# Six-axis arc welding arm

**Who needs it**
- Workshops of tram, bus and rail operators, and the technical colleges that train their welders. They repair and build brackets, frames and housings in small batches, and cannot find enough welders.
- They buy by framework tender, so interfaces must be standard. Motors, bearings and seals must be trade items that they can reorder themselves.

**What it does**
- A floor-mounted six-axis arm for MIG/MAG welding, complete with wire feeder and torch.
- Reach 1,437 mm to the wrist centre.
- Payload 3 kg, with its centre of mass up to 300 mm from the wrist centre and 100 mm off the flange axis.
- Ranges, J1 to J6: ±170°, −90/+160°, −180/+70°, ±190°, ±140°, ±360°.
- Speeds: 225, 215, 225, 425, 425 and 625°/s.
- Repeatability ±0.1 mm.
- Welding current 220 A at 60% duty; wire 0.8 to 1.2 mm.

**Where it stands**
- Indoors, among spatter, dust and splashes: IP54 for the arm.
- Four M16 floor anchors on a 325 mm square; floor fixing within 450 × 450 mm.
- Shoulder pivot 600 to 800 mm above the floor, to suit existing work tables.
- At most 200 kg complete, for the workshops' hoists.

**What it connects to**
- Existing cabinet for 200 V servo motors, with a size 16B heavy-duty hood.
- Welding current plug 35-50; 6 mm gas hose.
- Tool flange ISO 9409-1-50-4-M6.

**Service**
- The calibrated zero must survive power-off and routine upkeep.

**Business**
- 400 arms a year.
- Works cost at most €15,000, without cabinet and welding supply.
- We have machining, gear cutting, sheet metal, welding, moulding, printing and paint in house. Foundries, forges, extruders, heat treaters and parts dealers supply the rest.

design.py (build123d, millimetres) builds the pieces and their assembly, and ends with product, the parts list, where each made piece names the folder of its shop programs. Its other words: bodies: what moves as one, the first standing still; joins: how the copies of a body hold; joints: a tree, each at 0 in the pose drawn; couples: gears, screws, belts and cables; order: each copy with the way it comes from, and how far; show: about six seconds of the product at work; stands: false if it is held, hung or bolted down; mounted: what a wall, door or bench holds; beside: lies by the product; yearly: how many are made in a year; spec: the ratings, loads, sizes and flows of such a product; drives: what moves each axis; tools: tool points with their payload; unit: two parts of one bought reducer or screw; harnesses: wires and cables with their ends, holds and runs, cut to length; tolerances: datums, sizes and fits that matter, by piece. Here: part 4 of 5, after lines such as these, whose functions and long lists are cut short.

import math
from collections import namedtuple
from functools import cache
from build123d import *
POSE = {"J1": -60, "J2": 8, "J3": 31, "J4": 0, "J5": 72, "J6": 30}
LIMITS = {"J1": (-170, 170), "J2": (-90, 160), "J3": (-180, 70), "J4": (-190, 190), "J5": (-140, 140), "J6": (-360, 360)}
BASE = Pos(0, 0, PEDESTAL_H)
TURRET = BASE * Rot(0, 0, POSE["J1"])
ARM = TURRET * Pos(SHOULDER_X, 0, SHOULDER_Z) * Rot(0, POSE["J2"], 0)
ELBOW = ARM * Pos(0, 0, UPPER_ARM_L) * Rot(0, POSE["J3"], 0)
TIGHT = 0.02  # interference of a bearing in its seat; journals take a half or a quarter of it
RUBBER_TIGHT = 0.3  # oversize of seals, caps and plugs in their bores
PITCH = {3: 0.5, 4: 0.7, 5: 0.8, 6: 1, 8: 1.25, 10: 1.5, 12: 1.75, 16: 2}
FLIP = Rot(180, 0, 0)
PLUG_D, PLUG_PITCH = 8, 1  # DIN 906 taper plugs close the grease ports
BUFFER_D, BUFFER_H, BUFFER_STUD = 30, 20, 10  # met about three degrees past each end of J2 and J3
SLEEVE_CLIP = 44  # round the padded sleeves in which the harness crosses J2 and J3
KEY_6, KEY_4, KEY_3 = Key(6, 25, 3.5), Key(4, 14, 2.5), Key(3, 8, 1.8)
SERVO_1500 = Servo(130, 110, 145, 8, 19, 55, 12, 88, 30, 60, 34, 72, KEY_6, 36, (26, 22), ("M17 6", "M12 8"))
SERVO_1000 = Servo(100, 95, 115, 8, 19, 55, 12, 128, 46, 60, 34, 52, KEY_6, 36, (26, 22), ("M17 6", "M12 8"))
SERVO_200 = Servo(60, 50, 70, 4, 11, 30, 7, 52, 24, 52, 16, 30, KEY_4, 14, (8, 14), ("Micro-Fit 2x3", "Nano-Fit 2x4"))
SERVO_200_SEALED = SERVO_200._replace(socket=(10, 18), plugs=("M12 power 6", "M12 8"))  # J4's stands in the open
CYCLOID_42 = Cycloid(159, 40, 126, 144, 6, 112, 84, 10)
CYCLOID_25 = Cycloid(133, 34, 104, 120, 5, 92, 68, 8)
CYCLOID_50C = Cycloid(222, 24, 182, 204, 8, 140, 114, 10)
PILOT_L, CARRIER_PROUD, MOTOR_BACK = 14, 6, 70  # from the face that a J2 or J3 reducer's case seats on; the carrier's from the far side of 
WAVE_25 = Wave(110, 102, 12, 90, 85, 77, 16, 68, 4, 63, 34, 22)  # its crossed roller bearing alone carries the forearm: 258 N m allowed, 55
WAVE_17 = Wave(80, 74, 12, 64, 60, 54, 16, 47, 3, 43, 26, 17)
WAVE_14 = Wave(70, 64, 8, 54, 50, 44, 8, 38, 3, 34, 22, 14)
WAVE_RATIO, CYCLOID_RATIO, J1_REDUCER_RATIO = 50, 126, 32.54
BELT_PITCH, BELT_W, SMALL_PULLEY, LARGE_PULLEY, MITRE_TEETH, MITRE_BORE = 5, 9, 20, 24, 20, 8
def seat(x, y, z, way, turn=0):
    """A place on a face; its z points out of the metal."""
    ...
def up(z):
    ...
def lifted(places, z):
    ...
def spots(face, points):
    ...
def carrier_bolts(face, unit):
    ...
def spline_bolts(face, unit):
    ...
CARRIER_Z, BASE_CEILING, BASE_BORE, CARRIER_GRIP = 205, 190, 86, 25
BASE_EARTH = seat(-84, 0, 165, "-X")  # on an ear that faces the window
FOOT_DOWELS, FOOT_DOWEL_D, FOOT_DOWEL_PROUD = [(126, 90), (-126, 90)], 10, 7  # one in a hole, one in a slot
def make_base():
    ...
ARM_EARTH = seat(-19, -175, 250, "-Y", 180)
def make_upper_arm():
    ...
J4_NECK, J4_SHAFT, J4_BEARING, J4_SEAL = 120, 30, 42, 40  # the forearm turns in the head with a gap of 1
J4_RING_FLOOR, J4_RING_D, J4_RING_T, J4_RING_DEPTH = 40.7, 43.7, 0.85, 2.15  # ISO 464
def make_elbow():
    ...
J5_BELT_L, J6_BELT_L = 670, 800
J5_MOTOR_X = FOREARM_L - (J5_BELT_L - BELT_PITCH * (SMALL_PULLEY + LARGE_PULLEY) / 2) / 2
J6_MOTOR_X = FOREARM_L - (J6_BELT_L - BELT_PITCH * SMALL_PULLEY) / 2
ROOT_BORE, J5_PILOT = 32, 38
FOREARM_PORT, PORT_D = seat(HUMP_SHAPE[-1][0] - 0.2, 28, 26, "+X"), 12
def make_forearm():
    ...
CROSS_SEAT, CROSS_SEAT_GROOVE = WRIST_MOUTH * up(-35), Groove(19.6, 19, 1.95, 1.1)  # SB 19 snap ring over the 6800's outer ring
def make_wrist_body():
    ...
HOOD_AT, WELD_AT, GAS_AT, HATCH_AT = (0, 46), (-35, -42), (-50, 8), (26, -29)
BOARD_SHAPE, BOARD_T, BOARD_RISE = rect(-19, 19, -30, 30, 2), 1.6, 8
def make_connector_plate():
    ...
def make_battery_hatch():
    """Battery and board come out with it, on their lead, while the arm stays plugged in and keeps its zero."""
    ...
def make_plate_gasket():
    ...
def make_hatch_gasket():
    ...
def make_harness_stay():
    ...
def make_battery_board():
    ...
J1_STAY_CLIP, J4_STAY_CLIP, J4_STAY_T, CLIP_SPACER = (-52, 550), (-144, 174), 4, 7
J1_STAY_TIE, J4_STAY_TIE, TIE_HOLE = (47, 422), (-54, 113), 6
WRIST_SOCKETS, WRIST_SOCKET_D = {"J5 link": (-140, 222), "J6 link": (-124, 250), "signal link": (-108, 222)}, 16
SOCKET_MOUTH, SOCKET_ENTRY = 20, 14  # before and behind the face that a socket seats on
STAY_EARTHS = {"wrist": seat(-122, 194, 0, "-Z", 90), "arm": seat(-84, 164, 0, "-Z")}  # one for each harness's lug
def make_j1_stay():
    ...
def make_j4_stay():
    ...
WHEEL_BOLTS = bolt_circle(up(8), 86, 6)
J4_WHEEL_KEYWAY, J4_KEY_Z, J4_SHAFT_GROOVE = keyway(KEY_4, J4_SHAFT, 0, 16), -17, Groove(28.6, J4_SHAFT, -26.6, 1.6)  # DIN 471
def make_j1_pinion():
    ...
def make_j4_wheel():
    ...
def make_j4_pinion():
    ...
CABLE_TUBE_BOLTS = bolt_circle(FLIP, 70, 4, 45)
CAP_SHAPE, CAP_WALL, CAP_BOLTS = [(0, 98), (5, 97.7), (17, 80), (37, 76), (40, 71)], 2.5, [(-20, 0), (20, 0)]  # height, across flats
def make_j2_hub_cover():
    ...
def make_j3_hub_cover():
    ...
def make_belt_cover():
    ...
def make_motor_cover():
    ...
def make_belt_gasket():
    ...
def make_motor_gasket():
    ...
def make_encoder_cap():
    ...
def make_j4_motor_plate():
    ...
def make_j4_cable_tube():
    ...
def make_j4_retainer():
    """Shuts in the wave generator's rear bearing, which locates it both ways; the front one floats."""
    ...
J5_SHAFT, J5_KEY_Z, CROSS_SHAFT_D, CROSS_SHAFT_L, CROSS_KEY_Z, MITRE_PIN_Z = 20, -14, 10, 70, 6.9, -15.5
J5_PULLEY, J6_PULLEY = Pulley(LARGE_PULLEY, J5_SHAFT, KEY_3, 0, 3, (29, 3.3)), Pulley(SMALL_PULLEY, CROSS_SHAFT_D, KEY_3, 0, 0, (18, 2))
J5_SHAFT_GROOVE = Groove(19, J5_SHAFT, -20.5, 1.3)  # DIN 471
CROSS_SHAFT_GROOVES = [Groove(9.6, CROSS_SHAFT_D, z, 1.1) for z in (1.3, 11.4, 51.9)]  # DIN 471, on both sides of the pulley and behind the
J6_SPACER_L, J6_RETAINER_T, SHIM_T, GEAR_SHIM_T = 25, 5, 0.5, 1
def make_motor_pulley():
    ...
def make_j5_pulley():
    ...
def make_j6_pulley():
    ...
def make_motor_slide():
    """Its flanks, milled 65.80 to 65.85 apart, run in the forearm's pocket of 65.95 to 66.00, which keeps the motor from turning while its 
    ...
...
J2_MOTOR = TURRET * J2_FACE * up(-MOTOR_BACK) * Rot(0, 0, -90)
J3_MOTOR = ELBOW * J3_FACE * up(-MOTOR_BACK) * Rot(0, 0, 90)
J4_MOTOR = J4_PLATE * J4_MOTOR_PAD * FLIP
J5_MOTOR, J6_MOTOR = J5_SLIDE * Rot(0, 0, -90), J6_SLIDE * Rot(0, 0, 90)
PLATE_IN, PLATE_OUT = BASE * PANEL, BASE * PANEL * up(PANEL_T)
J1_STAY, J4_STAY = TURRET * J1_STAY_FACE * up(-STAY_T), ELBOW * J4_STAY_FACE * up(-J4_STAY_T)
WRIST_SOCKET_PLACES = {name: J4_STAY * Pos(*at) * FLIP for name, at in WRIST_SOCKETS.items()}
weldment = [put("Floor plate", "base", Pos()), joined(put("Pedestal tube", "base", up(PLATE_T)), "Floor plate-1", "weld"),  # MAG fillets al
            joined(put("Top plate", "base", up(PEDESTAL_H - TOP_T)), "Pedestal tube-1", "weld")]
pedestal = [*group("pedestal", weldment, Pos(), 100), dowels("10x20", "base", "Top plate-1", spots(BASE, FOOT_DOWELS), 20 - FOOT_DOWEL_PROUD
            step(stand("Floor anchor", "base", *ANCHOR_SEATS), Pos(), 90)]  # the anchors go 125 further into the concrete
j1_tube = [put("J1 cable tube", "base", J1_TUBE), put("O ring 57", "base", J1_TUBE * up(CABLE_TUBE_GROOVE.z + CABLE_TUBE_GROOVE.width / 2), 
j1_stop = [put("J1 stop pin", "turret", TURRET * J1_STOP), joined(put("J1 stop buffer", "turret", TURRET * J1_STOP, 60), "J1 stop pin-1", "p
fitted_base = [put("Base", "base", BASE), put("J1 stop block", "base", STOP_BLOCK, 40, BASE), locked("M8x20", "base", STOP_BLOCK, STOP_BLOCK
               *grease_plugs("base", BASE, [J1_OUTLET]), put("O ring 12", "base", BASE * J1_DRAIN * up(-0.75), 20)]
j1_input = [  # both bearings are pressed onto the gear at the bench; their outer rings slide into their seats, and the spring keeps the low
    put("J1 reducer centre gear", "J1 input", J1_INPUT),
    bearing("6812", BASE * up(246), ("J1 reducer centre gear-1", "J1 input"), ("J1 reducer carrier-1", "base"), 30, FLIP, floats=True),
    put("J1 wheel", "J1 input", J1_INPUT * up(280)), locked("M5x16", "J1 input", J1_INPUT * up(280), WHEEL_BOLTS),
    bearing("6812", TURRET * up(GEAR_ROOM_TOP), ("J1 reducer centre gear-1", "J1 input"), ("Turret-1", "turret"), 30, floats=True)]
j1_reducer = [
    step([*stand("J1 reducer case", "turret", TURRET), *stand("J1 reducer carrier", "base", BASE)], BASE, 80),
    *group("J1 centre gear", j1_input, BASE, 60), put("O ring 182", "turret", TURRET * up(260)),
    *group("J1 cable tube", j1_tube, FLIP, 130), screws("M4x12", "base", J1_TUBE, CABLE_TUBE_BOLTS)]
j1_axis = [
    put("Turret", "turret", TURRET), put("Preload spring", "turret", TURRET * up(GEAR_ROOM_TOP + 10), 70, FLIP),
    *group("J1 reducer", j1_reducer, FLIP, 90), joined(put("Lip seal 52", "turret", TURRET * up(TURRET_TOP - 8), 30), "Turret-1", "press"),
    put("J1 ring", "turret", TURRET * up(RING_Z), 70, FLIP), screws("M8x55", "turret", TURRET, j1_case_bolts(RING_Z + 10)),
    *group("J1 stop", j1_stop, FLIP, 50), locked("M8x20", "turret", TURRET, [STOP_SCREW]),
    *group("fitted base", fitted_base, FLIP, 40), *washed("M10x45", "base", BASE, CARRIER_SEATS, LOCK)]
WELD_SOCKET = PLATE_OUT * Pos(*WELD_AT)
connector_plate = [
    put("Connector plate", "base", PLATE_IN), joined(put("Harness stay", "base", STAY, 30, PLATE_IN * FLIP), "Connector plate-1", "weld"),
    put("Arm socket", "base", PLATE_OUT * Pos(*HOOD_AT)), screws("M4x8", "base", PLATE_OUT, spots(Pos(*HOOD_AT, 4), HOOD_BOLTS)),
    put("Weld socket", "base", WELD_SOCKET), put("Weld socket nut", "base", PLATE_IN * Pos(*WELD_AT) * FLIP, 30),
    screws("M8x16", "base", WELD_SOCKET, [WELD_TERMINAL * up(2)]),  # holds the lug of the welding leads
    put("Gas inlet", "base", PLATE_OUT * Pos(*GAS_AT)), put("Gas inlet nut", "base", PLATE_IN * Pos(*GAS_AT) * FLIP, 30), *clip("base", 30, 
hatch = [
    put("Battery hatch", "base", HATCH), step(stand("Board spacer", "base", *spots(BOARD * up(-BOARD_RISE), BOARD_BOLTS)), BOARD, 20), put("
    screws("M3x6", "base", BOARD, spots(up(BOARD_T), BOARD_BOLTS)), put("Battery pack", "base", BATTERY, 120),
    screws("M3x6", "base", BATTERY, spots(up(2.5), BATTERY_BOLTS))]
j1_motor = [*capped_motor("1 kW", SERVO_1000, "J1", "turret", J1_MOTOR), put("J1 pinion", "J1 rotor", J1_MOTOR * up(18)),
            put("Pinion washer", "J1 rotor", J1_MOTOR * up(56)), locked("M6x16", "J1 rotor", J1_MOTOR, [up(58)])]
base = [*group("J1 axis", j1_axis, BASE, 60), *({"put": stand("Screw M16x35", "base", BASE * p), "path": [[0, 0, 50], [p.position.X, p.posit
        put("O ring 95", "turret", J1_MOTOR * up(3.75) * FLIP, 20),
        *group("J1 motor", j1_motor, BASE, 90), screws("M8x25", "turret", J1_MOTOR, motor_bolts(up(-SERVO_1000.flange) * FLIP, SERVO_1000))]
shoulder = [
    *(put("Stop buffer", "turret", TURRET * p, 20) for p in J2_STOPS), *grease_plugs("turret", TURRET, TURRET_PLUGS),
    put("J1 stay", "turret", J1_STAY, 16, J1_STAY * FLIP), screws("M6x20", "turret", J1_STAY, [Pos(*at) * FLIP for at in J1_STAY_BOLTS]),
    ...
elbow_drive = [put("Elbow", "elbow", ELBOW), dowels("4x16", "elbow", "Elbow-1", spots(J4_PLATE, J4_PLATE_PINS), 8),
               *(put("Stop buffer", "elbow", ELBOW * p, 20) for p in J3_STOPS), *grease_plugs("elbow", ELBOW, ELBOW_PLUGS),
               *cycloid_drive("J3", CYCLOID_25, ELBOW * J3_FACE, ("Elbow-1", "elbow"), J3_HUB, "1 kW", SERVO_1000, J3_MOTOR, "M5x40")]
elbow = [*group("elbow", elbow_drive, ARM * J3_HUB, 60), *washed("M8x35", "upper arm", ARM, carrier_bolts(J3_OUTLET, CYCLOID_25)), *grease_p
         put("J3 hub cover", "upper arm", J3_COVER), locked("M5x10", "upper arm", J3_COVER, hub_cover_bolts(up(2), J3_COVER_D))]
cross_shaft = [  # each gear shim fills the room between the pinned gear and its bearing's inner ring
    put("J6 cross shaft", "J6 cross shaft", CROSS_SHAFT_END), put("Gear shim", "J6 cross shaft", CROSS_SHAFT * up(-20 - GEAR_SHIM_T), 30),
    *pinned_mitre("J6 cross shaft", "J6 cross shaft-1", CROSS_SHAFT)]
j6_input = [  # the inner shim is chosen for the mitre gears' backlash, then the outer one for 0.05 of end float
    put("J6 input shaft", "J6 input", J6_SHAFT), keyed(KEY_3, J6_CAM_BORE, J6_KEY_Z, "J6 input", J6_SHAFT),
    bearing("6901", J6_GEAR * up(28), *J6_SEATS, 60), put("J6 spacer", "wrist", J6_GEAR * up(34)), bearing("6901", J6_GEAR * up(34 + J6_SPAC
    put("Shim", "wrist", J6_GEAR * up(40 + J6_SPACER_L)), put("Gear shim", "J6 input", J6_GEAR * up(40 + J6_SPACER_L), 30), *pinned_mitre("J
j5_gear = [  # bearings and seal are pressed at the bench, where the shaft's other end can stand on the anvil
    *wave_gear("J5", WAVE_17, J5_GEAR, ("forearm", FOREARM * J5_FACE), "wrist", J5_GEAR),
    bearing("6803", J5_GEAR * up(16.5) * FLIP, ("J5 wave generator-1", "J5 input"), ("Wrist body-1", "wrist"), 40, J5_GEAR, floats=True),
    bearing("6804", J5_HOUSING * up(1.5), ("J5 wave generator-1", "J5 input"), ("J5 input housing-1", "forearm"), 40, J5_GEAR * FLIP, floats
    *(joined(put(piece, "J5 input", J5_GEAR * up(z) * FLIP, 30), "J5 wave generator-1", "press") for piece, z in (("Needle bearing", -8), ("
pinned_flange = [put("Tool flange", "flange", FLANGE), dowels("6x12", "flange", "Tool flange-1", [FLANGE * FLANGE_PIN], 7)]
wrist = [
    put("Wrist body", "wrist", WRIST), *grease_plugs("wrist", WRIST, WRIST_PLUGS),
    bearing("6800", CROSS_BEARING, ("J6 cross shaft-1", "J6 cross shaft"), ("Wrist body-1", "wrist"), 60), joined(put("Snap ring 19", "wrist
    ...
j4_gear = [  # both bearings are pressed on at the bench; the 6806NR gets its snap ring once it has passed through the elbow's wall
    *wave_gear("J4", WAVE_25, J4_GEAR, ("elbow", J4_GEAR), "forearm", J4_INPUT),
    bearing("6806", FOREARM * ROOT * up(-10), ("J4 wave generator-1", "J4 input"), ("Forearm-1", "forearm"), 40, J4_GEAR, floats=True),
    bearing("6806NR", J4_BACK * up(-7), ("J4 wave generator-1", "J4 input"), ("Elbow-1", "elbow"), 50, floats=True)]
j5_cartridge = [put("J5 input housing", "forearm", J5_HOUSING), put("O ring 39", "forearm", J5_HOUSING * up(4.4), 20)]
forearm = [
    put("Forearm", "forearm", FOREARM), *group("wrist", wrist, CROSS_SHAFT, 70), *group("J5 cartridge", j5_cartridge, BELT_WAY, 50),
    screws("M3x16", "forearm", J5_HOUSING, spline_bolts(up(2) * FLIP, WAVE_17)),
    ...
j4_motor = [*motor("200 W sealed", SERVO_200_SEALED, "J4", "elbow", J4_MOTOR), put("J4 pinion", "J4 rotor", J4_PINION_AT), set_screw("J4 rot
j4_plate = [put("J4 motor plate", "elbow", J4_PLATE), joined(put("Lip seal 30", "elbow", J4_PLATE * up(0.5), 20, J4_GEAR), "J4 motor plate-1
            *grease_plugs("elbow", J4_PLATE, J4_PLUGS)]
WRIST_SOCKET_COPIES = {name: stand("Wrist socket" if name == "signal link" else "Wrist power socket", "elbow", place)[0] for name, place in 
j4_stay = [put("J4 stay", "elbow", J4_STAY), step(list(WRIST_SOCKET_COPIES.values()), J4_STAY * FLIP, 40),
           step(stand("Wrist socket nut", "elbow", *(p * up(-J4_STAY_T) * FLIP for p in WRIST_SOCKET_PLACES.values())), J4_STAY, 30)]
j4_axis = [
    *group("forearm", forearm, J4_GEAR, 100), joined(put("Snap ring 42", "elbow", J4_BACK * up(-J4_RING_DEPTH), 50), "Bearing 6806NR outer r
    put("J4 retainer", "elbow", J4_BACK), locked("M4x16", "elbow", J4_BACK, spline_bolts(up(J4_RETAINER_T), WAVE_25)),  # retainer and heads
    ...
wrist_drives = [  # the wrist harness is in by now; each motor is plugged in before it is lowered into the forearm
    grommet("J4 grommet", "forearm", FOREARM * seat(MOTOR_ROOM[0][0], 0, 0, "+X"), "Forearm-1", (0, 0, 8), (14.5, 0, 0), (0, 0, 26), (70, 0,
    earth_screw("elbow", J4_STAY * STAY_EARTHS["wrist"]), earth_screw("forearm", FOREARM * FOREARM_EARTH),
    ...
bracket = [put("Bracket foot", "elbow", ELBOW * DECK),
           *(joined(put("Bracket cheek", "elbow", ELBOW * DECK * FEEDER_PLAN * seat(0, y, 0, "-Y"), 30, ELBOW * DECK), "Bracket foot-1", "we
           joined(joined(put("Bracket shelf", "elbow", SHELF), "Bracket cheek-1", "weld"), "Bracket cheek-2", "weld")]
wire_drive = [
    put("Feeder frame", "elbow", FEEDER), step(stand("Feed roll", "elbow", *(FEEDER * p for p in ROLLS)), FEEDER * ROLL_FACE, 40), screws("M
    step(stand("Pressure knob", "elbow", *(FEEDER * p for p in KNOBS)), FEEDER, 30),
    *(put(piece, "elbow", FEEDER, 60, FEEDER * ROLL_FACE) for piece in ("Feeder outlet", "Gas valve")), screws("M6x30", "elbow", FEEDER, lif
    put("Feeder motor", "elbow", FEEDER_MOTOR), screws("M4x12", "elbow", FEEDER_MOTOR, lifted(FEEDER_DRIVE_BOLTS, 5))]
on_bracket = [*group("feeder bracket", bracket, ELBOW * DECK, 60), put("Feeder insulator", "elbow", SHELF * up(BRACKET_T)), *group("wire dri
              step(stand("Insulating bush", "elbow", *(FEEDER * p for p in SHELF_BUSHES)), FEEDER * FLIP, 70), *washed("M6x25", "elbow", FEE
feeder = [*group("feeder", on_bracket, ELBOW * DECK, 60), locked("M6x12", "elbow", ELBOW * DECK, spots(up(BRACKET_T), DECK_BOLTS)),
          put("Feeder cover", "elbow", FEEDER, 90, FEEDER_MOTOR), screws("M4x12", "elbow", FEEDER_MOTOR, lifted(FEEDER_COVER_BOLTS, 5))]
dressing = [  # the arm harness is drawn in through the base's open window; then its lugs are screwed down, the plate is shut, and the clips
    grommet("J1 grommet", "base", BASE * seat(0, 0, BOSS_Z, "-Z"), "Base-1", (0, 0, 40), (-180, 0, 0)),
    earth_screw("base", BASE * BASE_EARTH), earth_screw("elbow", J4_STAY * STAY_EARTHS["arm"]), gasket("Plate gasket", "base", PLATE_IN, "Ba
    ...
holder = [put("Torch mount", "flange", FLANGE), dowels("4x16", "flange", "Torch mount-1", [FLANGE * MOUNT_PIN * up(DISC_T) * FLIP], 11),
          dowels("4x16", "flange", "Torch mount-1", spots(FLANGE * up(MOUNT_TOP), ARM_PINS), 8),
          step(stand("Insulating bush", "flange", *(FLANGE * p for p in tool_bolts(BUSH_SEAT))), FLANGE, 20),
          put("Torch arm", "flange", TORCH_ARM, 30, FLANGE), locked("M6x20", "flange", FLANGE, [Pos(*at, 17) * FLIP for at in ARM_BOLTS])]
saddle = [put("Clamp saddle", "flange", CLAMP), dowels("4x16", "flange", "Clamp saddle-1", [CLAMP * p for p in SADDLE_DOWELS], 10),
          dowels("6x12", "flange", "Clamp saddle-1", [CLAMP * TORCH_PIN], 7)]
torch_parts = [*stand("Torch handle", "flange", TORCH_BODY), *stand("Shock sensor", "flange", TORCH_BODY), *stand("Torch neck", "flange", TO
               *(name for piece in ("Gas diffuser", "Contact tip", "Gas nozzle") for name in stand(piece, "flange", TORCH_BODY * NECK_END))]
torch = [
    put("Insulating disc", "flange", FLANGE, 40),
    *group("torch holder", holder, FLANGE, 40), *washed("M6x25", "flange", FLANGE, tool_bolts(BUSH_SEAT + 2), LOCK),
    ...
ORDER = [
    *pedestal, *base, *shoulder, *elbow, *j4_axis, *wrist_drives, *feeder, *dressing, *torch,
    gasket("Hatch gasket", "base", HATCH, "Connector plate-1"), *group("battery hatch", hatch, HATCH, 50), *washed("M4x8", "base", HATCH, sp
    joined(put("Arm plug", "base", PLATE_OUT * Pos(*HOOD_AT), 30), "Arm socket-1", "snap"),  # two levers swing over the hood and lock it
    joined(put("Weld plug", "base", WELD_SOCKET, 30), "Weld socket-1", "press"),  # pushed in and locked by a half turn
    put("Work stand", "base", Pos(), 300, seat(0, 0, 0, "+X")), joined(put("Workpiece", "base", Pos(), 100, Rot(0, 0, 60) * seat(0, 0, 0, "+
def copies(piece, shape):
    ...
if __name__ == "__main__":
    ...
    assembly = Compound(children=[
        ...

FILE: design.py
        *copies("Base", make_base()),  # Base
        *copies("Earth screw", make_screw(6, 12)),  # Earth screw
        *copies("Connector plate", make_connector_plate()),  # Connector plate
        *copies("Harness stay", make_harness_stay()),  # Harness stay
        *copies("J1 stay", make_j1_stay()),  # J1 stay
        *copies("J4 stay", make_j4_stay()),  # J4 stay
        *copies("Clip spacer", make_ring(6.4, 14, CLIP_SPACER)),  # Clip spacer
        *copies("J1 grommet", make_grommet(30, BASE_BORE, 80)),  # J1 grommet
        *copies("J4 grommet", make_grommet(11, ROOT_BORE, 26)),  # J4 grommet
        *copies("Wrist socket", make_wrist_socket()),  # Wrist socket
        *copies("Wrist power socket", make_wrist_socket()),  # Wrist power socket
        *copies("Wrist socket nut", make_thin_nut(WRIST_SOCKET_D, 20)),  # Wrist socket nut
        *copies("Arm socket", make_arm_socket()),  # Arm socket
        *copies("Weld socket", make_weld_socket()),  # Weld socket
        *copies("Weld socket nut", make_thin_nut(24, 30)),  # Weld socket nut
        *copies("Gas inlet", make_gas_inlet()),  # Gas inlet
        *copies("Gas inlet nut", make_thin_nut(12, 18)),  # Gas inlet nut
        *copies("Harness clip 30", make_clip(30)),  # Harness clip 30
        *copies("Battery hatch", make_battery_hatch()),  # Battery hatch
        *copies("Board spacer", make_board_spacer()),  # Board spacer
        *copies("Battery board", make_battery_board()),  # Battery board
        *copies("Battery pack", make_battery_pack()),  # Battery pack
        *copies("Motor 1 kW stator", make_stator(SERVO_1000)),  # Motor 1 kW stator
        *copies("Motor 1 kW brake", make_brake(SERVO_1000)),  # Motor 1 kW brake
        *copies("Motor 1 kW encoder", make_encoder(SERVO_1000)),  # Motor 1 kW encoder
        *copies("Motor 1 kW rotor", make_rotor(SERVO_1000)),  # Motor 1 kW rotor
        *copies("Encoder cap", make_encoder_cap()),  # Encoder cap
        *copies("Key 6x6x25", make_key(KEY_6)),  # Key 6x6x25
        *copies("Key 4x4x14", make_key(KEY_4)),  # Key 4x4x14
        *copies("Key 3x3x8", make_key(KEY_3)),  # Key 3x3x8
        *copies("J1 pinion", make_j1_pinion()),  # J1 pinion
        *copies("Pinion washer", make_ring(6.4, 28, 2)),  # Pinion washer
        *copies("Plate gasket", make_plate_gasket()),  # Plate gasket
        *copies("Hatch gasket", make_hatch_gasket()),  # Hatch gasket
        *copies("Belt gasket", make_belt_gasket()),  # Belt gasket
        *copies("Motor gasket", make_motor_gasket()),  # Motor gasket
        *copies("Stop buffer", make_buffer()),  # Stop buffer
        *copies("Grease plug", make_set_screw(8, 8)),  # Grease plug
        *copies("Harness clip 44", make_clip(SLEEVE_CLIP)),  # Harness clip 44
        *copies("J2 reducer case", make_cycloid_case(CYCLOID_42)),  # J2 reducer case
        *copies("J2 reducer carrier", make_cycloid_carrier(CYCLOID_42)),  # J2 reducer carrier
        *copies("O ring 126", make_o_ring(122.4)),  # O ring 126
        *copies("O ring 34", make_o_ring(30.4)),  # O ring 34
        *copies("Motor 1.5 kW stator", make_stator(SERVO_1500)),  # Motor 1.5 kW stator
        *copies("Motor 1.5 kW brake", make_brake(SERVO_1500)),  # Motor 1.5 kW brake
        *copies("Motor 1.5 kW encoder", make_encoder(SERVO_1500)),  # Motor 1.5 kW encoder
        *copies("Motor 1.5 kW rotor", make_rotor(SERVO_1500)),  # Motor 1.5 kW rotor
        *copies("J2 reducer input gear", make_input_gear()),  # J2 reducer input gear
        *copies("Seal washer", make_ring(6, 11, 1)),  # Seal washer
        *copies("Lip seal 32", make_lip_seal(32, 47, 7)),  # Lip seal 32
        *copies("Upper arm", make_upper_arm()),  # Upper arm
        *copies("J2 hub cover", make_j2_hub_cover()),  # J2 hub cover
        *copies("Core plug", make_sealing_cap(40.09)),  # Core plug
        *copies("Elbow", make_elbow()),  # Elbow
        *copies("J3 reducer case", make_cycloid_case(CYCLOID_25)),  # J3 reducer case
        *copies("J3 reducer carrier", make_cycloid_carrier(CYCLOID_25)),  # J3 reducer carrier
        *copies("O ring 104", make_o_ring(100.4)),  # O ring 104
        *copies("J3 reducer input gear", make_input_gear()),  # J3 reducer input gear
        *copies("J3 hub cover", make_j3_hub_cover()),  # J3 hub cover
        *copies("J6 cross shaft", make_j6_cross_shaft()),  # J6 cross shaft
        *copies("J6 input shaft", make_j6_input_shaft()),  # J6 input shaft
        *copies("Cam washer", make_ring(*CAM_WASHER)),  # Cam washer
        *copies("Gear shim", make_ring(MITRE_BORE + 0.1, 14, GEAR_SHIM_T)),  # Gear shim
        *copies("Snap ring 19", make_circlip(16.1, CROSS_SEAT_GROOVE.floor, 1)),  # Snap ring 19
        *copies("Mitre gear", make_mitre_gear()),  # Mitre gear
        *copies("Spring pin", make_ring(1.8, 3 + TIGHT, 14)),  # Spring pin
        *copies("Shim", make_ring(19, 23.9, SHIM_T)),  # Shim
        *copies("Bearing 6800 inner ring", make_inner_ring("6800")),  # Bearing 6800 inner ring
        *copies("Bearing 6800 outer ring", make_outer_ring("6800")),  # Bearing 6800 outer ring
        *copies("J6 circular spline", make_circular_spline(WAVE_14)),  # J6 circular spline
        *copies("J6 flexspline", make_flexspline(WAVE_14)),  # J6 flexspline
        *copies("J6 wave generator", make_j6_wave_generator()),  # J6 wave generator
        *copies("O ring 38", make_o_ring(WAVE_14.inner_seal - 1, 1)),  # O ring 38
        *copies("O ring 54", make_o_ring(WAVE_14.outer_seal - 1, 1)),  # O ring 54
        *copies("J6 retainer", make_j6_retainer()),  # J6 retainer
        *copies("Bearing 6901 inner ring", make_inner_ring("6901")),  # Bearing 6901 inner ring
        *copies("Bearing 6901 outer ring", make_outer_ring("6901")),  # Bearing 6901 outer ring
        *copies("J6 spacer", make_j6_spacer()),  # J6 spacer
        *copies("Wrist body", make_wrist_body()),  # Wrist body
        *copies("Sealing cap 26", make_sealing_cap(26 + RUBBER_TIGHT)),  # Sealing cap 26
        *copies("Tool flange", make_tool_flange()),  # Tool flange
        *copies("Sealing cap 19", make_sealing_cap(19 + RUBBER_TIGHT)),  # Sealing cap 19
        *copies("J5 circular spline", make_circular_spline(WAVE_17)),  # J5 circular spline
        *copies("J5 flexspline", make_flexspline(WAVE_17)),  # J5 flexspline
        *copies("J5 wave generator", make_j5_wave_generator()),  # J5 wave generator
        *copies("O ring 47", make_o_ring(WAVE_17.inner_seal - 1, 1)),  # O ring 47
        *copies("O ring 64", make_o_ring(WAVE_17.outer_seal - 1, 1)),  # O ring 64
        *copies("O ring 39", make_o_ring(J5_PILOT, 1)),  # O ring 39
        *copies("J5 input housing", make_j5_input_housing()),  # J5 input housing
        *copies("J5 preload spring", make_j5_preload_spring()),  # J5 preload spring
        *copies("Circlip 30", make_circlip(J4_SHAFT_GROOVE.floor, 35.5, 1.5)),  # Circlip 30
        *copies("Circlip 20", make_circlip(J5_SHAFT_GROOVE.floor, 23.5, 1.2)),  # Circlip 20
        *copies("Circlip 10", make_circlip(CROSS_SHAFT_GROOVES[0].floor, 13.2, 1)),  # Circlip 10
        *copies("Bearing 6804 inner ring", make_inner_ring("6804")),  # Bearing 6804 inner ring
        *copies("Bearing 6804 outer ring", make_outer_ring("6804")),  # Bearing 6804 outer ring
        *copies("Bearing 6803 inner ring", make_inner_ring("6803")),  # Bearing 6803 inner ring
        *copies("Bearing 6803 outer ring", make_outer_ring("6803")),  # Bearing 6803 outer ring
        *copies("Forearm", make_forearm()),  # Forearm
        *copies("Needle bearing", make_ring(CROSS_SHAFT_D + 0.04, 14 + TIGHT, 10)),  # Needle bearing
        *copies("Lip seal 10", make_small_seal()),  # Lip seal 10
        *copies("J5 pulley", make_j5_pulley()),  # J5 pulley
        *copies("Motor 200 W stator", make_stator(SERVO_200)),  # Motor 200 W stator
        *copies("Motor 200 W brake", make_brake(SERVO_200)),  # Motor 200 W brake
        *copies("Motor 200 W encoder", make_encoder(SERVO_200)),  # Motor 200 W encoder
        *copies("Motor 200 W rotor", make_rotor(SERVO_200)),  # Motor 200 W rotor
        *copies("Motor 200 W sealed stator", make_stator(SERVO_200_SEALED)),  # Motor 200 W sealed stator
        *copies("Motor 200 W sealed brake", make_brake(SERVO_200_SEALED)),  # Motor 200 W sealed brake
        *copies("Motor 200 W sealed encoder", make_encoder(SERVO_200_SEALED)),  # Motor 200 W sealed encoder
        *copies("Motor 200 W sealed rotor", make_rotor(SERVO_200_SEALED)),  # Motor 200 W sealed rotor
        *copies("Motor slide", make_motor_slide()),  # Motor slide
        *copies("Motor pulley", make_motor_pulley()),  # Motor pulley
        *copies("Slide washer", make_ring(4.3, 12, 1.6)),  # Slide washer
        *copies("J5 belt", make_belt(J5_MOTOR_X, J5_PULLEY)),  # J5 belt
        *copies("J6 pulley", make_j6_pulley()),  # J6 pulley
        *copies("J6 belt", make_belt(J6_MOTOR_X, J6_PULLEY)),  # J6 belt
        *copies("Belt cover", make_belt_cover()),  # Belt cover
        *copies("Blanking plug", make_blanking_plug()),  # Blanking plug
        *copies("Harness clip 12", make_clip(12)),  # Harness clip 12
        *copies("Bearing 6806 inner ring", make_inner_ring("6806")),  # Bearing 6806 inner ring
        *copies("Bearing 6806 outer ring", make_outer_ring("6806")),  # Bearing 6806 outer ring
        *copies("Bearing 6806NR inner ring", make_inner_ring("6806")),  # Bearing 6806NR inner ring
        *copies("Bearing 6806NR outer ring", make_grooved_outer_ring("6806")),  # Bearing 6806NR outer ring
        *copies("Snap ring 42", make_circlip(J4_RING_FLOOR, J4_RING_D, J4_RING_T)),  # Snap ring 42
        *copies("J4 circular spline", make_circular_spline(WAVE_25)),  # J4 circular spline
        *copies("J4 flexspline", make_flexspline(WAVE_25)),  # J4 flexspline
        *copies("J4 wave generator", make_j4_wave_generator()),  # J4 wave generator
        *copies("O ring 68", make_o_ring(WAVE_25.inner_seal - 1, 1)),  # O ring 68
        *copies("O ring 90", make_o_ring(WAVE_25.outer_seal - 1, 1)),  # O ring 90
        *copies("J4 pinion", make_j4_pinion()),  # J4 pinion
        *copies("Lip seal 30", make_lip_seal(J4_SHAFT, J4_SEAL, 7)),  # Lip seal 30
        *copies("J4 retainer", make_j4_retainer()),  # J4 retainer
        *copies("J4 wheel", make_j4_wheel()),  # J4 wheel
        *copies("J4 motor plate", make_j4_motor_plate()),  # J4 motor plate
        *copies("J4 cable tube", make_j4_cable_tube()),  # J4 cable tube
        *copies("Bracket foot", make_bracket_foot()),  # Bracket foot
        *copies("Bracket cheek", make_bracket_cheek()),  # Bracket cheek
        *copies("Bracket shelf", make_bracket_shelf()),  # Bracket shelf
        *copies("Feeder frame", make_feeder_frame()),  # Feeder frame
        *copies("Feed roll", make_feed_roll()),  # Feed roll
        *copies("Pressure knob", make_pressure_knob()),  # Pressure knob
        *copies("Feeder outlet", make_feeder_outlet()),  # Feeder outlet
        *copies("Gas valve", make_gas_valve()),  # Gas valve
        *copies("Feeder motor", make_feeder_motor()),  # Feeder motor
        *copies("Feeder insulator", make_feeder_insulator()),  # Feeder insulator

        *copies("Insulating bush", make_insulating_bush()),  # Insulating bush
        *copies("Insulating cap", make_screw_cap()),  # Insulating cap
        *copies("Feeder cover", make_feeder_cover()),  # Feeder cover
        *copies("Torch mount", make_torch_mount()),  # Torch mount
        *copies("Torch arm", make_torch_arm()),  # Torch arm
        *copies("Torch handle", make_torch_handle()),  # Torch handle
        *copies("Shock sensor", make_shock_sensor()),  # Shock sensor
        *copies("Torch neck", make_torch_neck()),  # Torch neck
        *copies("Gas diffuser", make_gas_diffuser()),  # Gas diffuser
        *copies("Contact tip", make_contact_tip()),  # Contact tip
        *copies("Gas nozzle", make_gas_nozzle()),  # Gas nozzle
        *copies("Insulating disc", make_insulating_disc()),  # Insulating disc
        *copies("Clamp saddle", make_clamp_saddle()),  # Clamp saddle
        *copies("Clamp cap", make_clamp_cap()),  # Clamp cap
        *copies("Torch plug", make_torch_plug()),  # Torch plug
        *copies("Motor cover", make_motor_cover()),  # Motor cover
        *copies("Arm plug", make_arm_plug()),  # Arm plug
        *copies("Weld plug", make_weld_plug()),  # Weld plug
        *copies("Work stand", make_work_stand()),  # Work stand
        *copies("Workpiece", make_workpiece()),  # Workpiece
        *copies("Set screw M4x5 with thread lock", make_set_screw(4, 5)),  # Set screw M4x5 with thread lock
        *copies("Dowel 4x16", make_dowel(4, 16)),  # Dowel 4x16
        *copies("Dowel 6x12", make_dowel(6, 12)),  # Dowel 6x12
        *copies("Dowel 10x20", make_dowel(FOOT_DOWEL_D, 20, 1)),  # Dowel 10x20
        *copies("Washer M4", make_ring(*WASHERS[4])),  # Washer M4
        *copies("Washer M6", make_ring(*WASHERS[6])),  # Washer M6
        *copies("Washer M8", make_ring(*WASHERS[8])),  # Washer M8
        *copies("Washer M10", make_ring(*WASHERS[10])),  # Washer M10
        *copies("Screw M3x6", make_screw(3, 6)),  # Screw M3x6
        *copies("Screw M3x6 with thread lock", make_screw(3, 6)),  # Screw M3x6 with thread lock
        *copies("Screw M3x8 with thread lock", make_screw(3, 8)),  # Screw M3x8 with thread lock
        *copies("Screw M3x16", make_screw(3, 16)),  # Screw M3x16
        *copies("Screw M3x20", make_screw(3, 20)),  # Screw M3x20
        *copies("Screw M3x22", make_screw(3, 22)),  # Screw M3x22
        *copies("Screw M4x8", make_screw(4, 8)),  # Screw M4x8
        *copies("Screw M4x10 with thread lock", make_screw(4, 10)),  # Screw M4x10 with thread lock
        *copies("Screw M4x12", make_screw(4, 12)),  # Screw M4x12
        *copies("Screw M4x12 with thread lock", make_screw(4, 12)),  # Screw M4x12 with thread lock
        *copies("Screw M4x16 with thread lock", make_screw(4, 16)),  # Screw M4x16 with thread lock
        *copies("Screw M4x20", make_screw(4, 20)),  # Screw M4x20
        *copies("Screw M4x30", make_screw(4, 30)),  # Screw M4x30
        *copies("Screw M5x10 with thread lock", make_screw(5, 10)),  # Screw M5x10 with thread lock
        *copies("Screw M5x16 with thread lock", make_screw(5, 16)),  # Screw M5x16 with thread lock
        *copies("Screw M5x16", make_screw(5, 16)),  # Screw M5x16
        *copies("Screw M5x20", make_screw(5, 20)),  # Screw M5x20
        *copies("Screw M5x40", make_screw(5, 40)),  # Screw M5x40
        *copies("Screw M6x10 with thread lock", make_screw(6, 10)),  # Screw M6x10 with thread lock
        *copies("Screw M6x12 with thread lock", make_screw(6, 12)),  # Screw M6x12 with thread lock
        *copies("Screw M6x16 with thread lock", make_screw(6, 16)),  # Screw M6x16 with thread lock
        *copies("Screw M6x20 with thread lock", make_screw(6, 20)),  # Screw M6x20 with thread lock
        *copies("Screw M6x20", make_screw(6, 20)),  # Screw M6x20
        *copies("Screw M6x30", make_screw(6, 30)),  # Screw M6x30
        *copies("Screw M6x25 with thread lock", make_screw(6, 25)),  # Screw M6x25 with thread lock
        *copies("Screw M6x45", make_screw(6, 45)),  # Screw M6x45
        *copies("Screw M6x60 with thread lock", make_screw(6, 60)),  # Screw M6x60 with thread lock
        *copies("Screw M8x16", make_screw(8, 16)),  # Screw M8x16
        *copies("Screw M8x20 with thread lock", make_screw(8, 20)),  # Screw M8x20 with thread lock
        *copies("Screw M8x25", make_screw(8, 25)),  # Screw M8x25
        *copies("Screw M8x35", make_screw(8, 35)),  # Screw M8x35
        *copies("Screw M8x55", make_screw(8, 55)),  # Screw M8x55
        *copies("Screw M10x45 with thread lock", make_screw(10, 45)),  # Screw M10x45 with thread lock
        *copies("Screw M10x35", make_screw(10, 35)),  # Screw M10x35
        *copies("Screw M16x35", make_screw(16, 35)),  # Screw M16x35
    ])

# ================================================================ the product
YELLOW, GREY, GREEN_GREY, BLACK = "#fbdc0a paint", "#55595c paint", "#46544f paint", "black paint"
CAST, ALLOY, MILD, C45, ACETAL = "aluminium A356", "aluminium 6061-T6", "mild steel S235", "steel C45", "acetal (POM)"
GEAR_STEEL, TOUGH_STEEL = "case-hardening steel 16MnCr5", "alloy steel 42CrMo4"
MADE = [
    (MILD, GREEN_GREY, "Floor plate", "Pedestal tube", "Top plate"), ("cast iron", GREY, "Base"),
    (CAST, YELLOW, "Turret", "Upper arm", "Elbow", "Forearm", "Wrist body", "Motor cover"),  # heat-treated to T6 before they are machined
    (ALLOY, YELLOW, "J2 hub cover", "J3 hub cover", "Belt cover", "J4 motor plate"),
    (MILD, BLACK, "Connector plate", "Battery hatch", "Harness stay", "J1 stay", "J4 stay", "Bracket foot", "Bracket cheek", "Bracket shelf"),
    (C45, "blackened steel", "J1 ring", "J1 cable tube", "J1 stop pin", "Tool flange"), ("hardened shaft steel", "steel", "J6 cross shaft"),
    (GEAR_STEEL, "steel", "J1 wheel", "J1 pinion", "J4 wheel", "J4 pinion"), (TOUGH_STEEL, "steel", "J6 input shaft"), (TOUGH_STEEL, "blackened steel", "J1 stop block"), (MILD, "steel", "J4 retainer"),
    (ALLOY, "aluminium", "Motor slide", "Motor pulley", "J5 pulley", "J6 pulley", "J5 input housing", "J6 spacer", "J6 retainer",
     "Torch mount", "Torch arm", "Clamp saddle", "Clamp cap"),
    (ACETAL, "black plastic", "J4 cable tube", "Feeder insulator"), ("phenolic laminate", "black plastic", "Insulating disc"),
    ("ABS", "#d8203a plastic", "Encoder cap"), ("FR4", "green plastic", "Battery board")]


def threads(places, d, depth, male=False, pitch=None):
    return [{"male": male, "d": d, "pitch": pitch or PITCH[d], "from": point(p), "to": point(p, z=-depth)} for p in places]


def bought(name, grams, finish="steel", material="steel", **more):
    return {"bought": name, "grams": grams, "finish": finish, "material": material, **more}


def rubber(name, grams):
    return bought(name, grams, "black rubber", "rubber NBR")


def motor_pieces(kind, servo, rating, grams):
    name = f"AC servo motor {kind} 200 V, {rating} 24 V, 17-bit absolute encoder, keyed shaft with oil seal"
    looks = {"stator": BLACK, "rotor": "steel", "brake": BLACK, "encoder": "black plastic"}
    pieces = {f"Motor {kind} {part}": bought(name, g, look) for (part, look), g in zip(looks.items(), grams)}
    if servo.side > 60:
        pieces[f"Motor {kind} rotor"]["threads"] = threads([up(servo.reach)], 6, 18)
        pieces[f"Motor {kind} encoder"]["threads"] = threads(spots(encoder_end(servo), CAP_BOLTS), 4, 8)
    return pieces


def cycloid_pieces(axis, unit, size, grams):
    name = f"cycloidal reducer RV-{size}, ratio {CYCLOID_RATIO}, with main bearings and input gear"
    return {f"{axis} reducer case": bought(name, grams[0], "blackened steel"), f"{axis} reducer input gear": bought(name, 250),
            f"{axis} reducer carrier": bought(name, grams[1], threads=threads(carrier_bolts(up(unit.band + CARRIER_PROUD), unit), unit.carrier_bolt, 18))}


def wave_pieces(axis, unit, size, grams):
    name = f"strain wave reducer size {size}, ratio {WAVE_RATIO}, hat type with crossed roller bearing"
    return {f"{axis} circular spline": bought(name, grams[0], threads=threads(spline_bolts(FLIP, unit), unit.bolt, 9.5)),
            f"{axis} flexspline": bought(name, grams[1]), f"{axis} wave generator": bought(name, grams[2])}


J1_REDUCER = f"hollow cycloidal reducer RV-50C, ratio {J1_REDUCER_RATIO}, with main bearings and centre gear"
WIRE_FEEDER = "four-roll wire feeder for 0.8 to 1.2 mm wire, 24 V 80 W, with encoder, gas valve and Euro connector"
MIG_TORCH = "air-cooled MIG robot torch, 220 A at 60% duty, with shock sensor and 22 degree neck"
PIECES = {
    **{name: {"folder": name.lower().replace(" ", "_"), "material": material, "finish": finish} for material, finish, *names in MADE for name in names},
    **{name: {"bought": "ISO4762 " + name.split()[1], "finish": "blackened steel"} for name in PLACES if name.startswith("Screw ")},
    **{name: {"bought": "ISO4026 " + name.split()[2]} for name in PLACES if name.startswith("Set screw ")},
    **{name: {"bought": "ISO2338 " + name.split()[1]} for name in PLACES if name.startswith("Dowel ")},
    **{f"Bearing {number} {ring} ring": {"bought": f"BEARING {number}"} for number in ("6800", "6803", "6901") for ring in ("inner", "outer")},
    **{f"Bearing {number} {ring} ring": bought(f"thin-section ball bearing {number}{seals}", grams)
       for number, seals, grams in (("6804", "-2RS, sealed", 9), ("6806", "", 13), ("6806NR", ", with snap ring groove", 13), ("6812", "", 52)) for ring in ("inner", "outer")},
    **{f"Washer M{d}": {"bought": f"ISO7089 M{d}"} for d in WASHERS},
    **motor_pieces("1.5 kW", SERVO_1500, "4.8 N m, 5000 rpm, brake 8 N m", (4000, 1500, 1400, 200)),
    **motor_pieces("1 kW", SERVO_1000, "3.2 N m, 5000 rpm, brake 4 N m", (2600, 900, 900, 200)),
    **motor_pieces("200 W", SERVO_200, "0.64 N m, 6000 rpm, brake 1.3 N m", (520, 200, 330, 50)),
    **motor_pieces("200 W sealed", SERVO_200_SEALED, "IP65 with M12 sockets, 0.64 N m, 6000 rpm, brake 1.3 N m", (540, 200, 340, 50)),
    **cycloid_pieces("J2", CYCLOID_42, "42N", (2400, 3650)), **cycloid_pieces("J3", CYCLOID_25, "25N", (1450, 2100)),
    **wave_pieces("J4", WAVE_25, 25, (480, 560, 270)), **wave_pieces("J5", WAVE_17, 17, (220, 290, 120)), **wave_pieces("J6", WAVE_14, 14, (140, 200, 50)),
    "J1 reducer case": bought(J1_REDUCER, 5600, "blackened steel"),
    "J1 reducer carrier": bought(J1_REDUCER, 8000, threads=threads(carrier_bolts(up(CARRIER_Z) * FLIP, CYCLOID_50C), 10, 19) + threads(lifted(CABLE_TUBE_BOLTS, -CARRIER_Z), 4, 9)),
    "J1 reducer centre gear": bought(J1_REDUCER, 830, threads=threads(lifted(WHEEL_BOLTS, 272), 5, 11)),
    "Mitre gear": bought("stock mitre gear, module 1, 20 teeth, hardened, with pin hole", 15), "Spring pin": bought("spring pin ISO 8752, 3 x 14", 0.5, material="spring steel"),
    "Shim": bought("shim ring 19 x 24, 0.2 to 0.8 as measured", 0.6), "Gear shim": bought("shim ring DIN 988, 8 x 14, 0.8 to 1.2 as measured", 0.8),
    "Snap ring 42": bought("locating snap ring ISO 464 of the 6806NR", 1.2, "blackened steel", "spring steel", flexible=True),
    "Snap ring 19": bought("snap ring without lugs for a bore, SB 19", 0.7, "blackened steel", "spring steel", flexible=True), "Cam washer": bought("shaft end washer 3.2 x 14 x 1.5", 1.7),
    "J5 preload spring": bought("bearing preload disc spring for a 26 mm bore, 0.35 thick, free height 1, 120 N fitted", 0.6, "blackened steel", "spring steel", flexible=True),
    "Preload spring": bought("bearing preload disc spring for a 78 mm bore", 9, "blackened steel", "spring steel", flexible=True),
    "J5 belt": rubber(f"toothed belt HTD {J5_BELT_L}-5M-9", 24), "J6 belt": rubber(f"toothed belt HTD {J6_BELT_L}-5M-9", 29),
    "Needle bearing": bought("drawn cup needle bearing HK1010", 4),
    **{f"Key {size}": bought(f"parallel key DIN 6885 A {size}", grams) for size, grams in (("6x6x25", 7), ("4x4x14", 1.7), ("3x3x8", 0.5))},
    "Slide washer": bought("heavy washer DIN 7349, M4", 1.2), "Pinion washer": bought("shaft end washer 6.4 x 28 x 2", 9),
    **{f"Lip seal {d}": rubber(f"rotary shaft seal {d} x {outside} NBR", grams) for d, outside, grams in ((10, 14, 0.5), (J4_SHAFT, J4_SEAL, 7), (32, 47, 10), (52, 68, 18))},
    **{f"O ring {d}": rubber(f"O-ring {d - 4} x 2 NBR", round(d / 85, 1)) for d in (12, 34, 57, 95, 104, 126, 182)},
    **{f"O ring {d}": rubber(f"O-ring {d - 1} x 1 NBR", 0.2) for unit in (WAVE_14, WAVE_17, WAVE_25) for d in (unit.inner_seal, unit.outer_seal)},
    "O ring 39": rubber(f"O-ring {J5_PILOT} x 1 NBR", 0.1),
    **{f"Sealing cap {d}": rubber(f"end cap {d} x 4 NBR", 3) for d in (19, 26)},
    **{f"{cover} gasket": bought(f"self-adhesive closed-cell foam strip 4 x 2, {metres} m off the roll", grams, "black rubber", "foam")
       for cover, metres, grams in (("Plate", 0.53, 0.6), ("Hatch", 0.28, 0.3), ("Belt", 0.97, 1.2), ("Motor", 0.55, 0.7))},
    "Core plug": bought("shallow cup plug 40 x 4", 15, YELLOW), "Blanking plug": rubber(f"blanking plug for a {PORT_D} mm hole", 2.5),
    "Seal washer": bought("bonded seal washer M6, 6.7 x 11 x 1", 0.5), "Clip spacer": bought("spacer sleeve 6.4 x 14 x 7", 7, "zinc steel"),
    **{f"Circlip {d}": bought(f"circlip {standard}, {d} x {thickness}", grams, "blackened steel", "spring steel", flexible=True)
       for standard, d, thickness, grams in (("DIN 471", 10, 1, 0.4), ("DIN 471", 20, 1.2, 1.3), ("DIN 471", 30, 1.5, 3.3))},
    "Earth screw": {"bought": "ISO4762 M6x12", "finish": "zinc steel"}, "Gas inlet nut": {"bought": "ISO4035 M12"},
    "Grease plug": bought("taper plug DIN 906 M8 x 1, coated with thread sealant", 2.5, threads=threads([Pos()], PLUG_D, 8, male=True, pitch=PLUG_PITCH)),
    "Floor anchor": bought("concrete anchor bolt M16, drawn down to the floor", 85, "blackened steel"),
    "Stop buffer": bought("polyurethane buffer 30 x 20, 90 Shore A, with M8 stud", 28, "black rubber", "polyurethane rubber", threads=threads([Pos()], 8, BUFFER_STUD, male=True)),
    "J1 stop buffer": bought("polyurethane buffer sleeve 20 x 30 x 46, 90 Shore A", 22, "black rubber", "polyurethane rubber"),
    "Insulating bush": bought("shoulder washer M6, glass epoxy G10", 0.6, "green plastic", "FR4"),
    "Insulating cap": bought("silicone cap for an M6 screw head", 0.9, "black rubber", "silicone rubber"),
    "J1 grommet": rubber("conical sleeve grommet for an 86 mm bore, cut to 30 mm", 35), "J4 grommet": rubber("conical sleeve grommet for a 32 mm bore, cut to 11 mm", 4),
    **{piece: bought(f"straight M17 panel socket, {insert}, IP67, with M16 x 1.5 fixing and potted wire entry", 35, "nickel", "brass",
                     threads=threads([Pos()], WRIST_SOCKET_D, SOCKET_ENTRY, male=True, pitch=1.5))
       for piece, insert in (("Wrist socket", "17-pole signal insert 60 V 3 A"), ("Wrist power socket", "coded motor insert of 6 poles and leading earth, 630 V 14 A"))},
    "Wrist socket nut": bought("lock nut M16 x 1.5", 7, "nickel", "brass", threads=threads([up(6)], WRIST_SOCKET_D, 6, pitch=1.5)),
    **{f"Harness clip {d}": bought(f"rubber-lined clip DIN 3016, {d} mm", d, "zinc steel") for d in (12, 30, SLEEVE_CLIP)},
    "Board spacer": bought("hexagon spacer M3 x 8, male and female", 1.3, "brass", "brass", threads=threads([Pos()], 3, 3, male=True) + threads([up(BOARD_RISE)], 3, 6)),
    "Battery pack": bought("lithium battery 3.6 V 2.4 Ah in its holder, with lead", 32, "black plastic", "ABS"),
    "Arm socket": bought("heavy-duty bulkhead socket size 16B, modules of 42 contacts 250 V 10 A and 50 signal contacts", 230, "#8f9496 paint", "aluminium"),
    "Arm plug": bought("heavy-duty hood size 16B with M25 gland", 320, "#8f9496 paint", "aluminium"),
    "Weld socket": bought("welding current socket 35-50, in a keyed insulating body", 90, "black plastic", "brass",
                          threads=threads([Pos()], 24, 14, male=True, pitch=1.5) + threads([WELD_TERMINAL], 8, 15)),
    "Weld socket nut": bought("lock nut M24 x 1.5", 4, "black plastic", "PA6", threads=threads([up(6)], 24, 6, pitch=1.5)),
    "Gas inlet": bought("bulkhead push-in union for 6 mm hose", 20, "brass", "brass", threads=threads([Pos()], 12, 12, male=True)),
    "Weld plug": bought("welding current plug 35-50", 120, "black plastic", "brass"),
    "Feeder frame": bought(WIRE_FEEDER, 1200, "aluminium", "aluminium", threads=[one for holes in FEEDER_THREADS for one in threads(*holes)]),
    "Pressure knob": bought(WIRE_FEEDER, 30, "#2b2e30 plastic", "PA6", threads=threads([Pos()], 6, 9, male=True)), "Feed roll": bought(WIRE_FEEDER, 110),
    "Feeder outlet": bought(WIRE_FEEDER, 480, "brass", "brass", threads=threads([WELD_STUD], 8, 17)),
    "Feeder cover": bought(WIRE_FEEDER, 260, "#d8102a plastic", "ABS"), "Feeder motor": bought(WIRE_FEEDER, 1100, BLACK, threads=threads(FEEDER_COVER_BOLTS, 4, 9)),
    "Gas valve": bought(WIRE_FEEDER, 140, "#35506b plastic", "brass"),
    "Torch plug": bought("Euro torch plug with its collar", 260, "#33362f plastic", "brass"),
    "Torch handle": bought(MIG_TORCH, 330, "#3c4042 plastic", "PA6"), "Shock sensor": bought(MIG_TORCH, 480, "chrome", "aluminium"),
    "Torch neck": bought(MIG_TORCH, 210, "chrome", "copper"), "Gas nozzle": bought(MIG_TORCH, 45, "chrome", "copper"),
    "Gas diffuser": bought(MIG_TORCH, 18, "brass", "brass"), "Contact tip": bought(MIG_TORCH, 9, "copper", "copper"),
    "Work stand": bought("work stand", 12000, "#3d4b4a paint", prop=True), "Workpiece": bought("sample workpiece, a steel housing", 18000, "#85796b paint", prop=True)}


def hinge(name, on, place, moves=None):
    limits = {"range": [end - POSE[name] for end in LIMITS[name]]} if name in LIMITS else {}
    return {"name": name, "type": "hinge", "on": on, "moves": moves or name, "at": point(place), "axis": heading(place), **limits}


def drive(axis, kind, number, rated, peak, speed):
    return {"joint": axis, "by": [f"Motor {kind} {part}-{number}" for part in ("stator", "rotor")], "rated": rated, "peak": peak, "speed": speed, "brake": True}


IN_LINE = 0.02  # position of a wave generator's bearing seats to its gear's pilot: 0.01 off centre
MILLED_SEATS = {WAVE_25.outer, WAVE_17.outer}  # too wide for the boring head, or round a nose: these stay H7


def held_close(cuts, *floors, position=0.06, pilot=None, in_line=()):
    """Every seat and dowel hole is H7 and true to the first, which is the datum; floors: the seats, or their diameters, whose depth counts too.
    pilot: a strain wave gear's seat on another axis, which is the datum there; in_line: seats that are bored in one set-up with such a pilot. Both are H6."""
    seats = [cut for kind in ("seat", "ream") for cut in cuts if cut.kind == kind]
    datums = [seats[0], *(cut for cut in seats if cut.size == pilot)]
    wall = lambda cut: point(cut.at * Rot(0, 0, 200), cut.size / 2, 0, -(0.4 if cut.size == J5_PILOT else 0.6) * cut.depth)  # the J5 pilot is gauged above its seal
    features = [{"at": wall(cut), "size": "H6" if cut.size in {pilot, *in_line} - MILLED_SEATS else "H7", "ra": 1.6}
                | ({} if cut in datums else {"position": IN_LINE if cut.size in in_line else position}) for cut in seats]
    features += [{"at": point(cut.at * Rot(0, 0, 180), cut.size / 2 - 0.4, 0, -cut.depth), "place": 0.05} for cut in seats if cut in floors or cut.size in floors]
    return {"general": "ISO 2768-mK", "datums": [wall(cut) for cut in datums], "features": features}


def turned_true(position, datum, *others):
    """(diameter, z, band) of the face that a turned piece is centred by, and of those that run true to it."""
    at = lambda d, z: [-d / 2, 0, z]
    features = [{"at": at(d, z), "size": band, "ra": 0.8} | ({"position": position} if k else {}) for k, (d, z, band) in enumerate((datum, *others))]
    return {"general": "ISO 2768-mK", "datums": [at(*datum[:2])], "features": features}


ABOUT_X, ABOUT_Y = seat(0, 0, 0, "+X"), seat(0, 0, 0, "+Y")
SHOW = [(0.6, -3.3, -3.5, 0.2, 6.8, 0.5, 0.7, True), (1.3, -5.7, -7.9, 0.4, 13.6, 1.1, 0.7, True), (2, -7.2, -13.2, 0.7, 20.4, 1.8, 0.7, True),
        (0, 0, -35, 0, 10, 0, 0.6, False), (-70, -25, -20, 40, -122, 60, 1.5, False), (0.5, 6.3, -11.1, 0.2, 4.8, 0.4, 1.5, False), (0, 0, 0, 0, 0, 0, 0.5, False)]


# ---------------------------------------------------------------- wiring
# The cabinet is left out; everything arrives at the base's socket, its welding socket and its gas inlet. Power and signals have separate modules in the socket.
# - 200 V three-phase from the six-axis amplifier, behind the two contactors that the stop buttons, the gate and the shock sensor open:
#   U, V, W and earth to each motor; J1 and J3 5.6 A, J2 8.2 A, J4 to J6 1.5 A.
# - Protective earth to a screw of its own in the base, the upper arm and the elbow's stay, and on from there to the forearm; the turret through its large motors' flanges, which seat on bare metal.
# - 24 V, 3 A from the amplifier's brake outputs, which the same stop circuit cuts: a pair to each brake.
# - 5 V, 0.6 A from the amplifier's encoder inputs: supply and a twisted, screened data pair to each encoder. Each screen has its own contact at both ends, and is earthed in the cabinet.
# - 3.6 V from the lithium pack, through the battery board's fuse and diode: a pair to each encoder.
# - 24 V, 4 A from the welding supply's feed drive to feed motor and gas valve; a screened pair to the feed encoder, and a pair to the shock sensor's contact.
# - Welding current from the welding supply, through the arm to the feeder's outlet, and on through the torch cable with gas and wire.
# - Shielding gas from the inlet, by hose to the feeder's valve. The work return lead and the wire drum belong to the cell.
# J1 twists the trunk by 400 degrees a metre along the axis, and J4 the wrist harness by 515: both are loose fine-stranded wires and thin screened pairs, which bear that.
def end(copy, by, place, **more):
    return {"on": copy, "by": by, "at": point(place), "out": heading(place), **more}


def earth_lug(copy, place):
    return end(copy, "ring M6", place * ABOUT_Y, row=heading(place))


def breakout(frame, at, along):
    return {"at": point(frame, *at), "along": heading(frame, *along)}


def tie(copy, frame, at, along):
    return {"tie": copy, **breakout(frame, at, along)}


def led(frame, *points):
    return [point(frame, *p) for p in points]


def sleeved(*way):
    return {"via": list(way), "cover": "sleeve"}


WELDING_AMPS = 170  # 220 A at 60% duty
PADDED_SLEEVE = f"sleeve {SLEEVE_CLIP - 2}"
TORCH_CABLE_L = 1170  # its loop swings out ahead of the wrist, with the slack that J4 and J6 wind up between them
TORCH_LOOP = [[355, -525, 1440], [420, -615, 1375], [480, -720, 1310], [540, -825, 1250], [605, -925, 1190], [685, -960, 1100], [705, -870, 1005], [665, -765, 935]]
Axle = namedtuple("Axle", "kind number servo place side wire amps brake_amps")  # side: the way the plugs point, along the motor's y
AXLES = {"J1": Axle("1 kW", 1, SERVO_1000, J1_MOTOR, -1, "1 mm2", 5.6, 0.7), "J2": Axle("1.5 kW", 1, SERVO_1500, J2_MOTOR, -1, "AWG14", 8.2, 0.8),
         "J3": Axle("1 kW", 2, SERVO_1000, J3_MOTOR, 1, "1 mm2", 5.6, 0.7), "J4": Axle("200 W sealed", 1, SERVO_200_SEALED, J4_MOTOR, -1, "0.5 mm2", 1.5, 0.25),
         "J5": Axle("200 W", 2, SERVO_200, J5_MOTOR, -1, "0.5 mm2", 1.5, 0.25), "J6": Axle("200 W", 1, SERVO_200, J6_MOTOR, 1, "0.5 mm2", 1.5, 0.25)}
ARM_AXES, WRIST_AXES = ("J1", "J2", "J3", "J4"), ("J5", "J6")
WRIST_PLUG_KINDS = {"J5 link": "M17 7", "J6 link": "M17 7", "signal link": "M17 17"}  # the wrist harness unplugs at the J4 stay: a plug for each motor, and one for both encoders
POWER_PINS, ENCODER_PINS, FEEDER_PIN, FIRST_SIGNAL_PIN, EARTH_PIN = 6, 7, 37, 43, 93
ENCODER_CORES = [("5V", "red", 0.1), ("0V", "black", 0.1), ("SD+", "white", 0.02), ("SD-", "blue", 0.02), ("SCREEN", "screen", 0)]
FEEDER_CORES = [("FEED+", "red", 3.3), ("FEED-", "black", 3.3), ("GAS+", "orange", 0.3), ("GAS-", "violet", 0.3)]
FEEDER_SIGNALS = [("SHOCK 1", "yellow", 0.02), ("SHOCK 2", "pink", 0.02), ("FEED 5V", "brown", 0.05), ("FEED 0V", "blue", 0.05),
                  ("FEED A", "white", 0.02), ("FEED B", "grey", 0.02), ("FEED SCREEN", "screen", 0)]

def motor_ends(axis):
    """Sealed angled plugs on the motors that stand in the open, latching housings on those in the forearm."""
    m = AXLES[axis]
    out, _ = m.servo.socket
    for name, part, z, plug in zip(("power", "encoder"), ("stator", "brake"), socket_z(m.servo), m.servo.plugs):
        copy = f"Motor {m.kind} {part}-{m.number}"
        if axis in ARM_AXES:
            yield f"{axis} {name}", end(copy, plug, m.place * seat(m.servo.side / 2 + out, 0, z, "+X"), exit=heading(m.place, 0, m.side, 0), keyed="lead length")
        else:
            yield f"{axis} {name}", end(copy, plug, m.place * seat((m.servo.side + out) / 2, 9 * m.side, z, "+Y" if m.side > 0 else "-Y"), row=heading(m.place), keyed="lead length")


def contacts(name, first=1):
    """An end's contacts, counted from a first one."""
    return lambda k: f"{name}.{first + k}"


def power_contacts(axis):
    """Where the arm harness ends for a motor: at its plug, or at the wrist harness's socket. Earth takes the leading contact, listed as the last pin."""
    name, earth = (f"{axis} power", 6) if axis in ARM_AXES else (f"{axis} link", 7)
    return lambda k: f"{name}.{(1, 2, 3, earth, 4, 5)[k]}"


def encoder_start(axis):
    return (f"{axis} encoder", 1) if axis in ARM_AXES else ("signal link", 1 + ENCODER_PINS * WRIST_AXES.index(axis))


def motor_wires(axis, source, target):
    m = AXLES[axis]
    cores = [*((phase, f"{m.wire} flex {colour}", m.amps) for phase, colour in zip("UVW", ("red", "white", "black"))), ("PE", f"{m.wire} flex green-yellow", 0),
             ("BK+", "AWG22 flex yellow", m.brake_amps), ("BK-", "AWG22 flex blue", m.brake_amps)]
    return [[f"{axis} {net}", source(k), target(k), wire, amps] for k, (net, wire, amps) in enumerate(cores)]


def backup_wires(plus, minus, encoder):
    return [["VBAT", plus, encoder(5), "AWG26 flex orange", 0.001], ["GND", minus, encoder(6), "AWG26 flex grey", 0.001]]


def encoder_cores(axis):
    return [(f"{axis} {net}", *more) for net, *more in ENCODER_CORES]


def loose_wires(size, source, target, cores):
    """source and target: (end, first pin). Loose fine wires bear most twist."""
    return [[net, contacts(*source)(k), contacts(*target)(k), f"{size} flex {colour}", amps] for k, (net, colour, amps) in enumerate(cores)]


def signal_wires(lines):
    return [wire for source, target, cores in lines for wire in loose_wires("AWG24", source, target, cores[:-3])]


def data_pairs(lines):
    """The last three cores of each line are a twisted pair and its screen."""
    return [{"kind": "2x0.14 screened ETFE robot cable", "d": 3.2, "from": source, "to": target,
             "cores": [[net, str(first + k), str(first_there + k), colour, amps] for k, (net, colour, amps) in enumerate(cores)][-3:]}
            for (source, first), (target, first_there), cores in lines]


def arm_wires(k, axis):
    return motor_wires(axis, contacts("socket", 1 + POWER_PINS * k), power_contacts(axis)) + backup_wires(f"backup.{k + 1}", f"backup.{k + 7}", contacts(*encoder_start(axis)))


def wrist_wires(axis):
    socket = contacts(*encoder_start(axis))
    return motor_wires(axis, power_contacts(axis), contacts(f"{axis} power")) + backup_wires(socket(5), socket(6), contacts(f"{axis} encoder"))


def floor_cable(name, kind, d, socket, plug, place, length, *points):
    """From a plug on the base toward the cabinet."""
    return {"name": name, "ends": {"plug": end(socket, "mould", place, drawn=plug), "cabinet": {"by": "open", "at": points[-1], "out": [0, 1, 0.3]}},
            "runs": [["plug", length, *points[:-1], "cabinet"]], "cables": [{"kind": kind, "d": d, "from": "plug", "to": "cabinet"}]}


ARM_SIGNALS = [*((("socket", FIRST_SIGNAL_PIN + len(ENCODER_CORES) * k), encoder_start(axis), encoder_cores(axis)) for k, axis in enumerate(AXLES)),
               (("socket", FIRST_SIGNAL_PIN + len(ENCODER_CORES) * len(AXLES)), ("feeder", 1 + len(FEEDER_CORES)), FEEDER_SIGNALS)]
WRIST_SIGNALS = [(encoder_start(axis), (f"{axis} encoder", 1), encoder_cores(axis)) for axis in WRIST_AXES]
ARM_HARNESS = {
    "name": "Arm harness", "after": "Feeder cover-1",
    "ends": {
        "socket": end("Connector plate-1", f"heavy-duty {EARTH_PIN}", PLATE_OUT * Pos(*HOOD_AT, -10) * FLIP, drawn="Arm socket-1", amps=10, fitted_in_place=True),
        "weld socket": end("Weld socket-1", "ring M8", WELD_SOCKET * WELD_TERMINAL * seat(0, 0, 0, "-Y"), row=heading(WELD_SOCKET * WELD_TERMINAL)),
        "gas inlet": end("Gas inlet-1", "fitting", PLATE_OUT * Pos(*GAS_AT, -14) * FLIP), "backup": {"board": "Battery board-1", "ref": "J2"},
        "earth": earth_lug("Base-1", BASE * BASE_EARTH), "arm earth": earth_lug("Upper arm-1", ARM * ARM_EARTH),
        **{name: one for axis in ARM_AXES for name, one in motor_ends(axis)},
        **{name: end(WRIST_SOCKET_COPIES[name], plug, WRIST_SOCKET_PLACES[name] * up(SOCKET_MOUTH), exit=heading(ELBOW, *((1, 0, 0) if name == "J6 link" else (0, 0, -1))), keyed="coded insert")
           for name, plug in WRIST_PLUG_KINDS.items()},
        "stay earth": earth_lug("J4 stay-1", J4_STAY * STAY_EARTHS["arm"]),
        "weld stud": end("Feeder outlet-1", "ring M8", FEEDER * WELD_STUD * Rot(0, 0, -115) * ABOUT_X, row=heading(FEEDER * WELD_STUD)),
        "gas valve": end("Gas valve-1", "fitting", FEEDER * GAS_PORT), "feeder": end("Feeder cover-1", "M17 12", FEEDER * FEEDER_SOCKET, exit=heading(FEEDER, 0, 0, -1))},
    "holds": {**{name: CLIPS[name] for name in ("base", "J1 stay", "turret", "arm foot", "arm head", "elbow")},
              "J2 tie": tie("J1 stay-1", TURRET, (29, 30, J1_STAY_TIE[1]), (0, 0, -1)),
              "J4 tie": tie("J4 stay-1", ELBOW, (J4_STAY_TIE[0], 39, J4_STAY_TIE[1]), (-1, 0, 0)), "feeder fork": breakout(ELBOW, (10, -42, 134), (-1, 0, 0.1))},
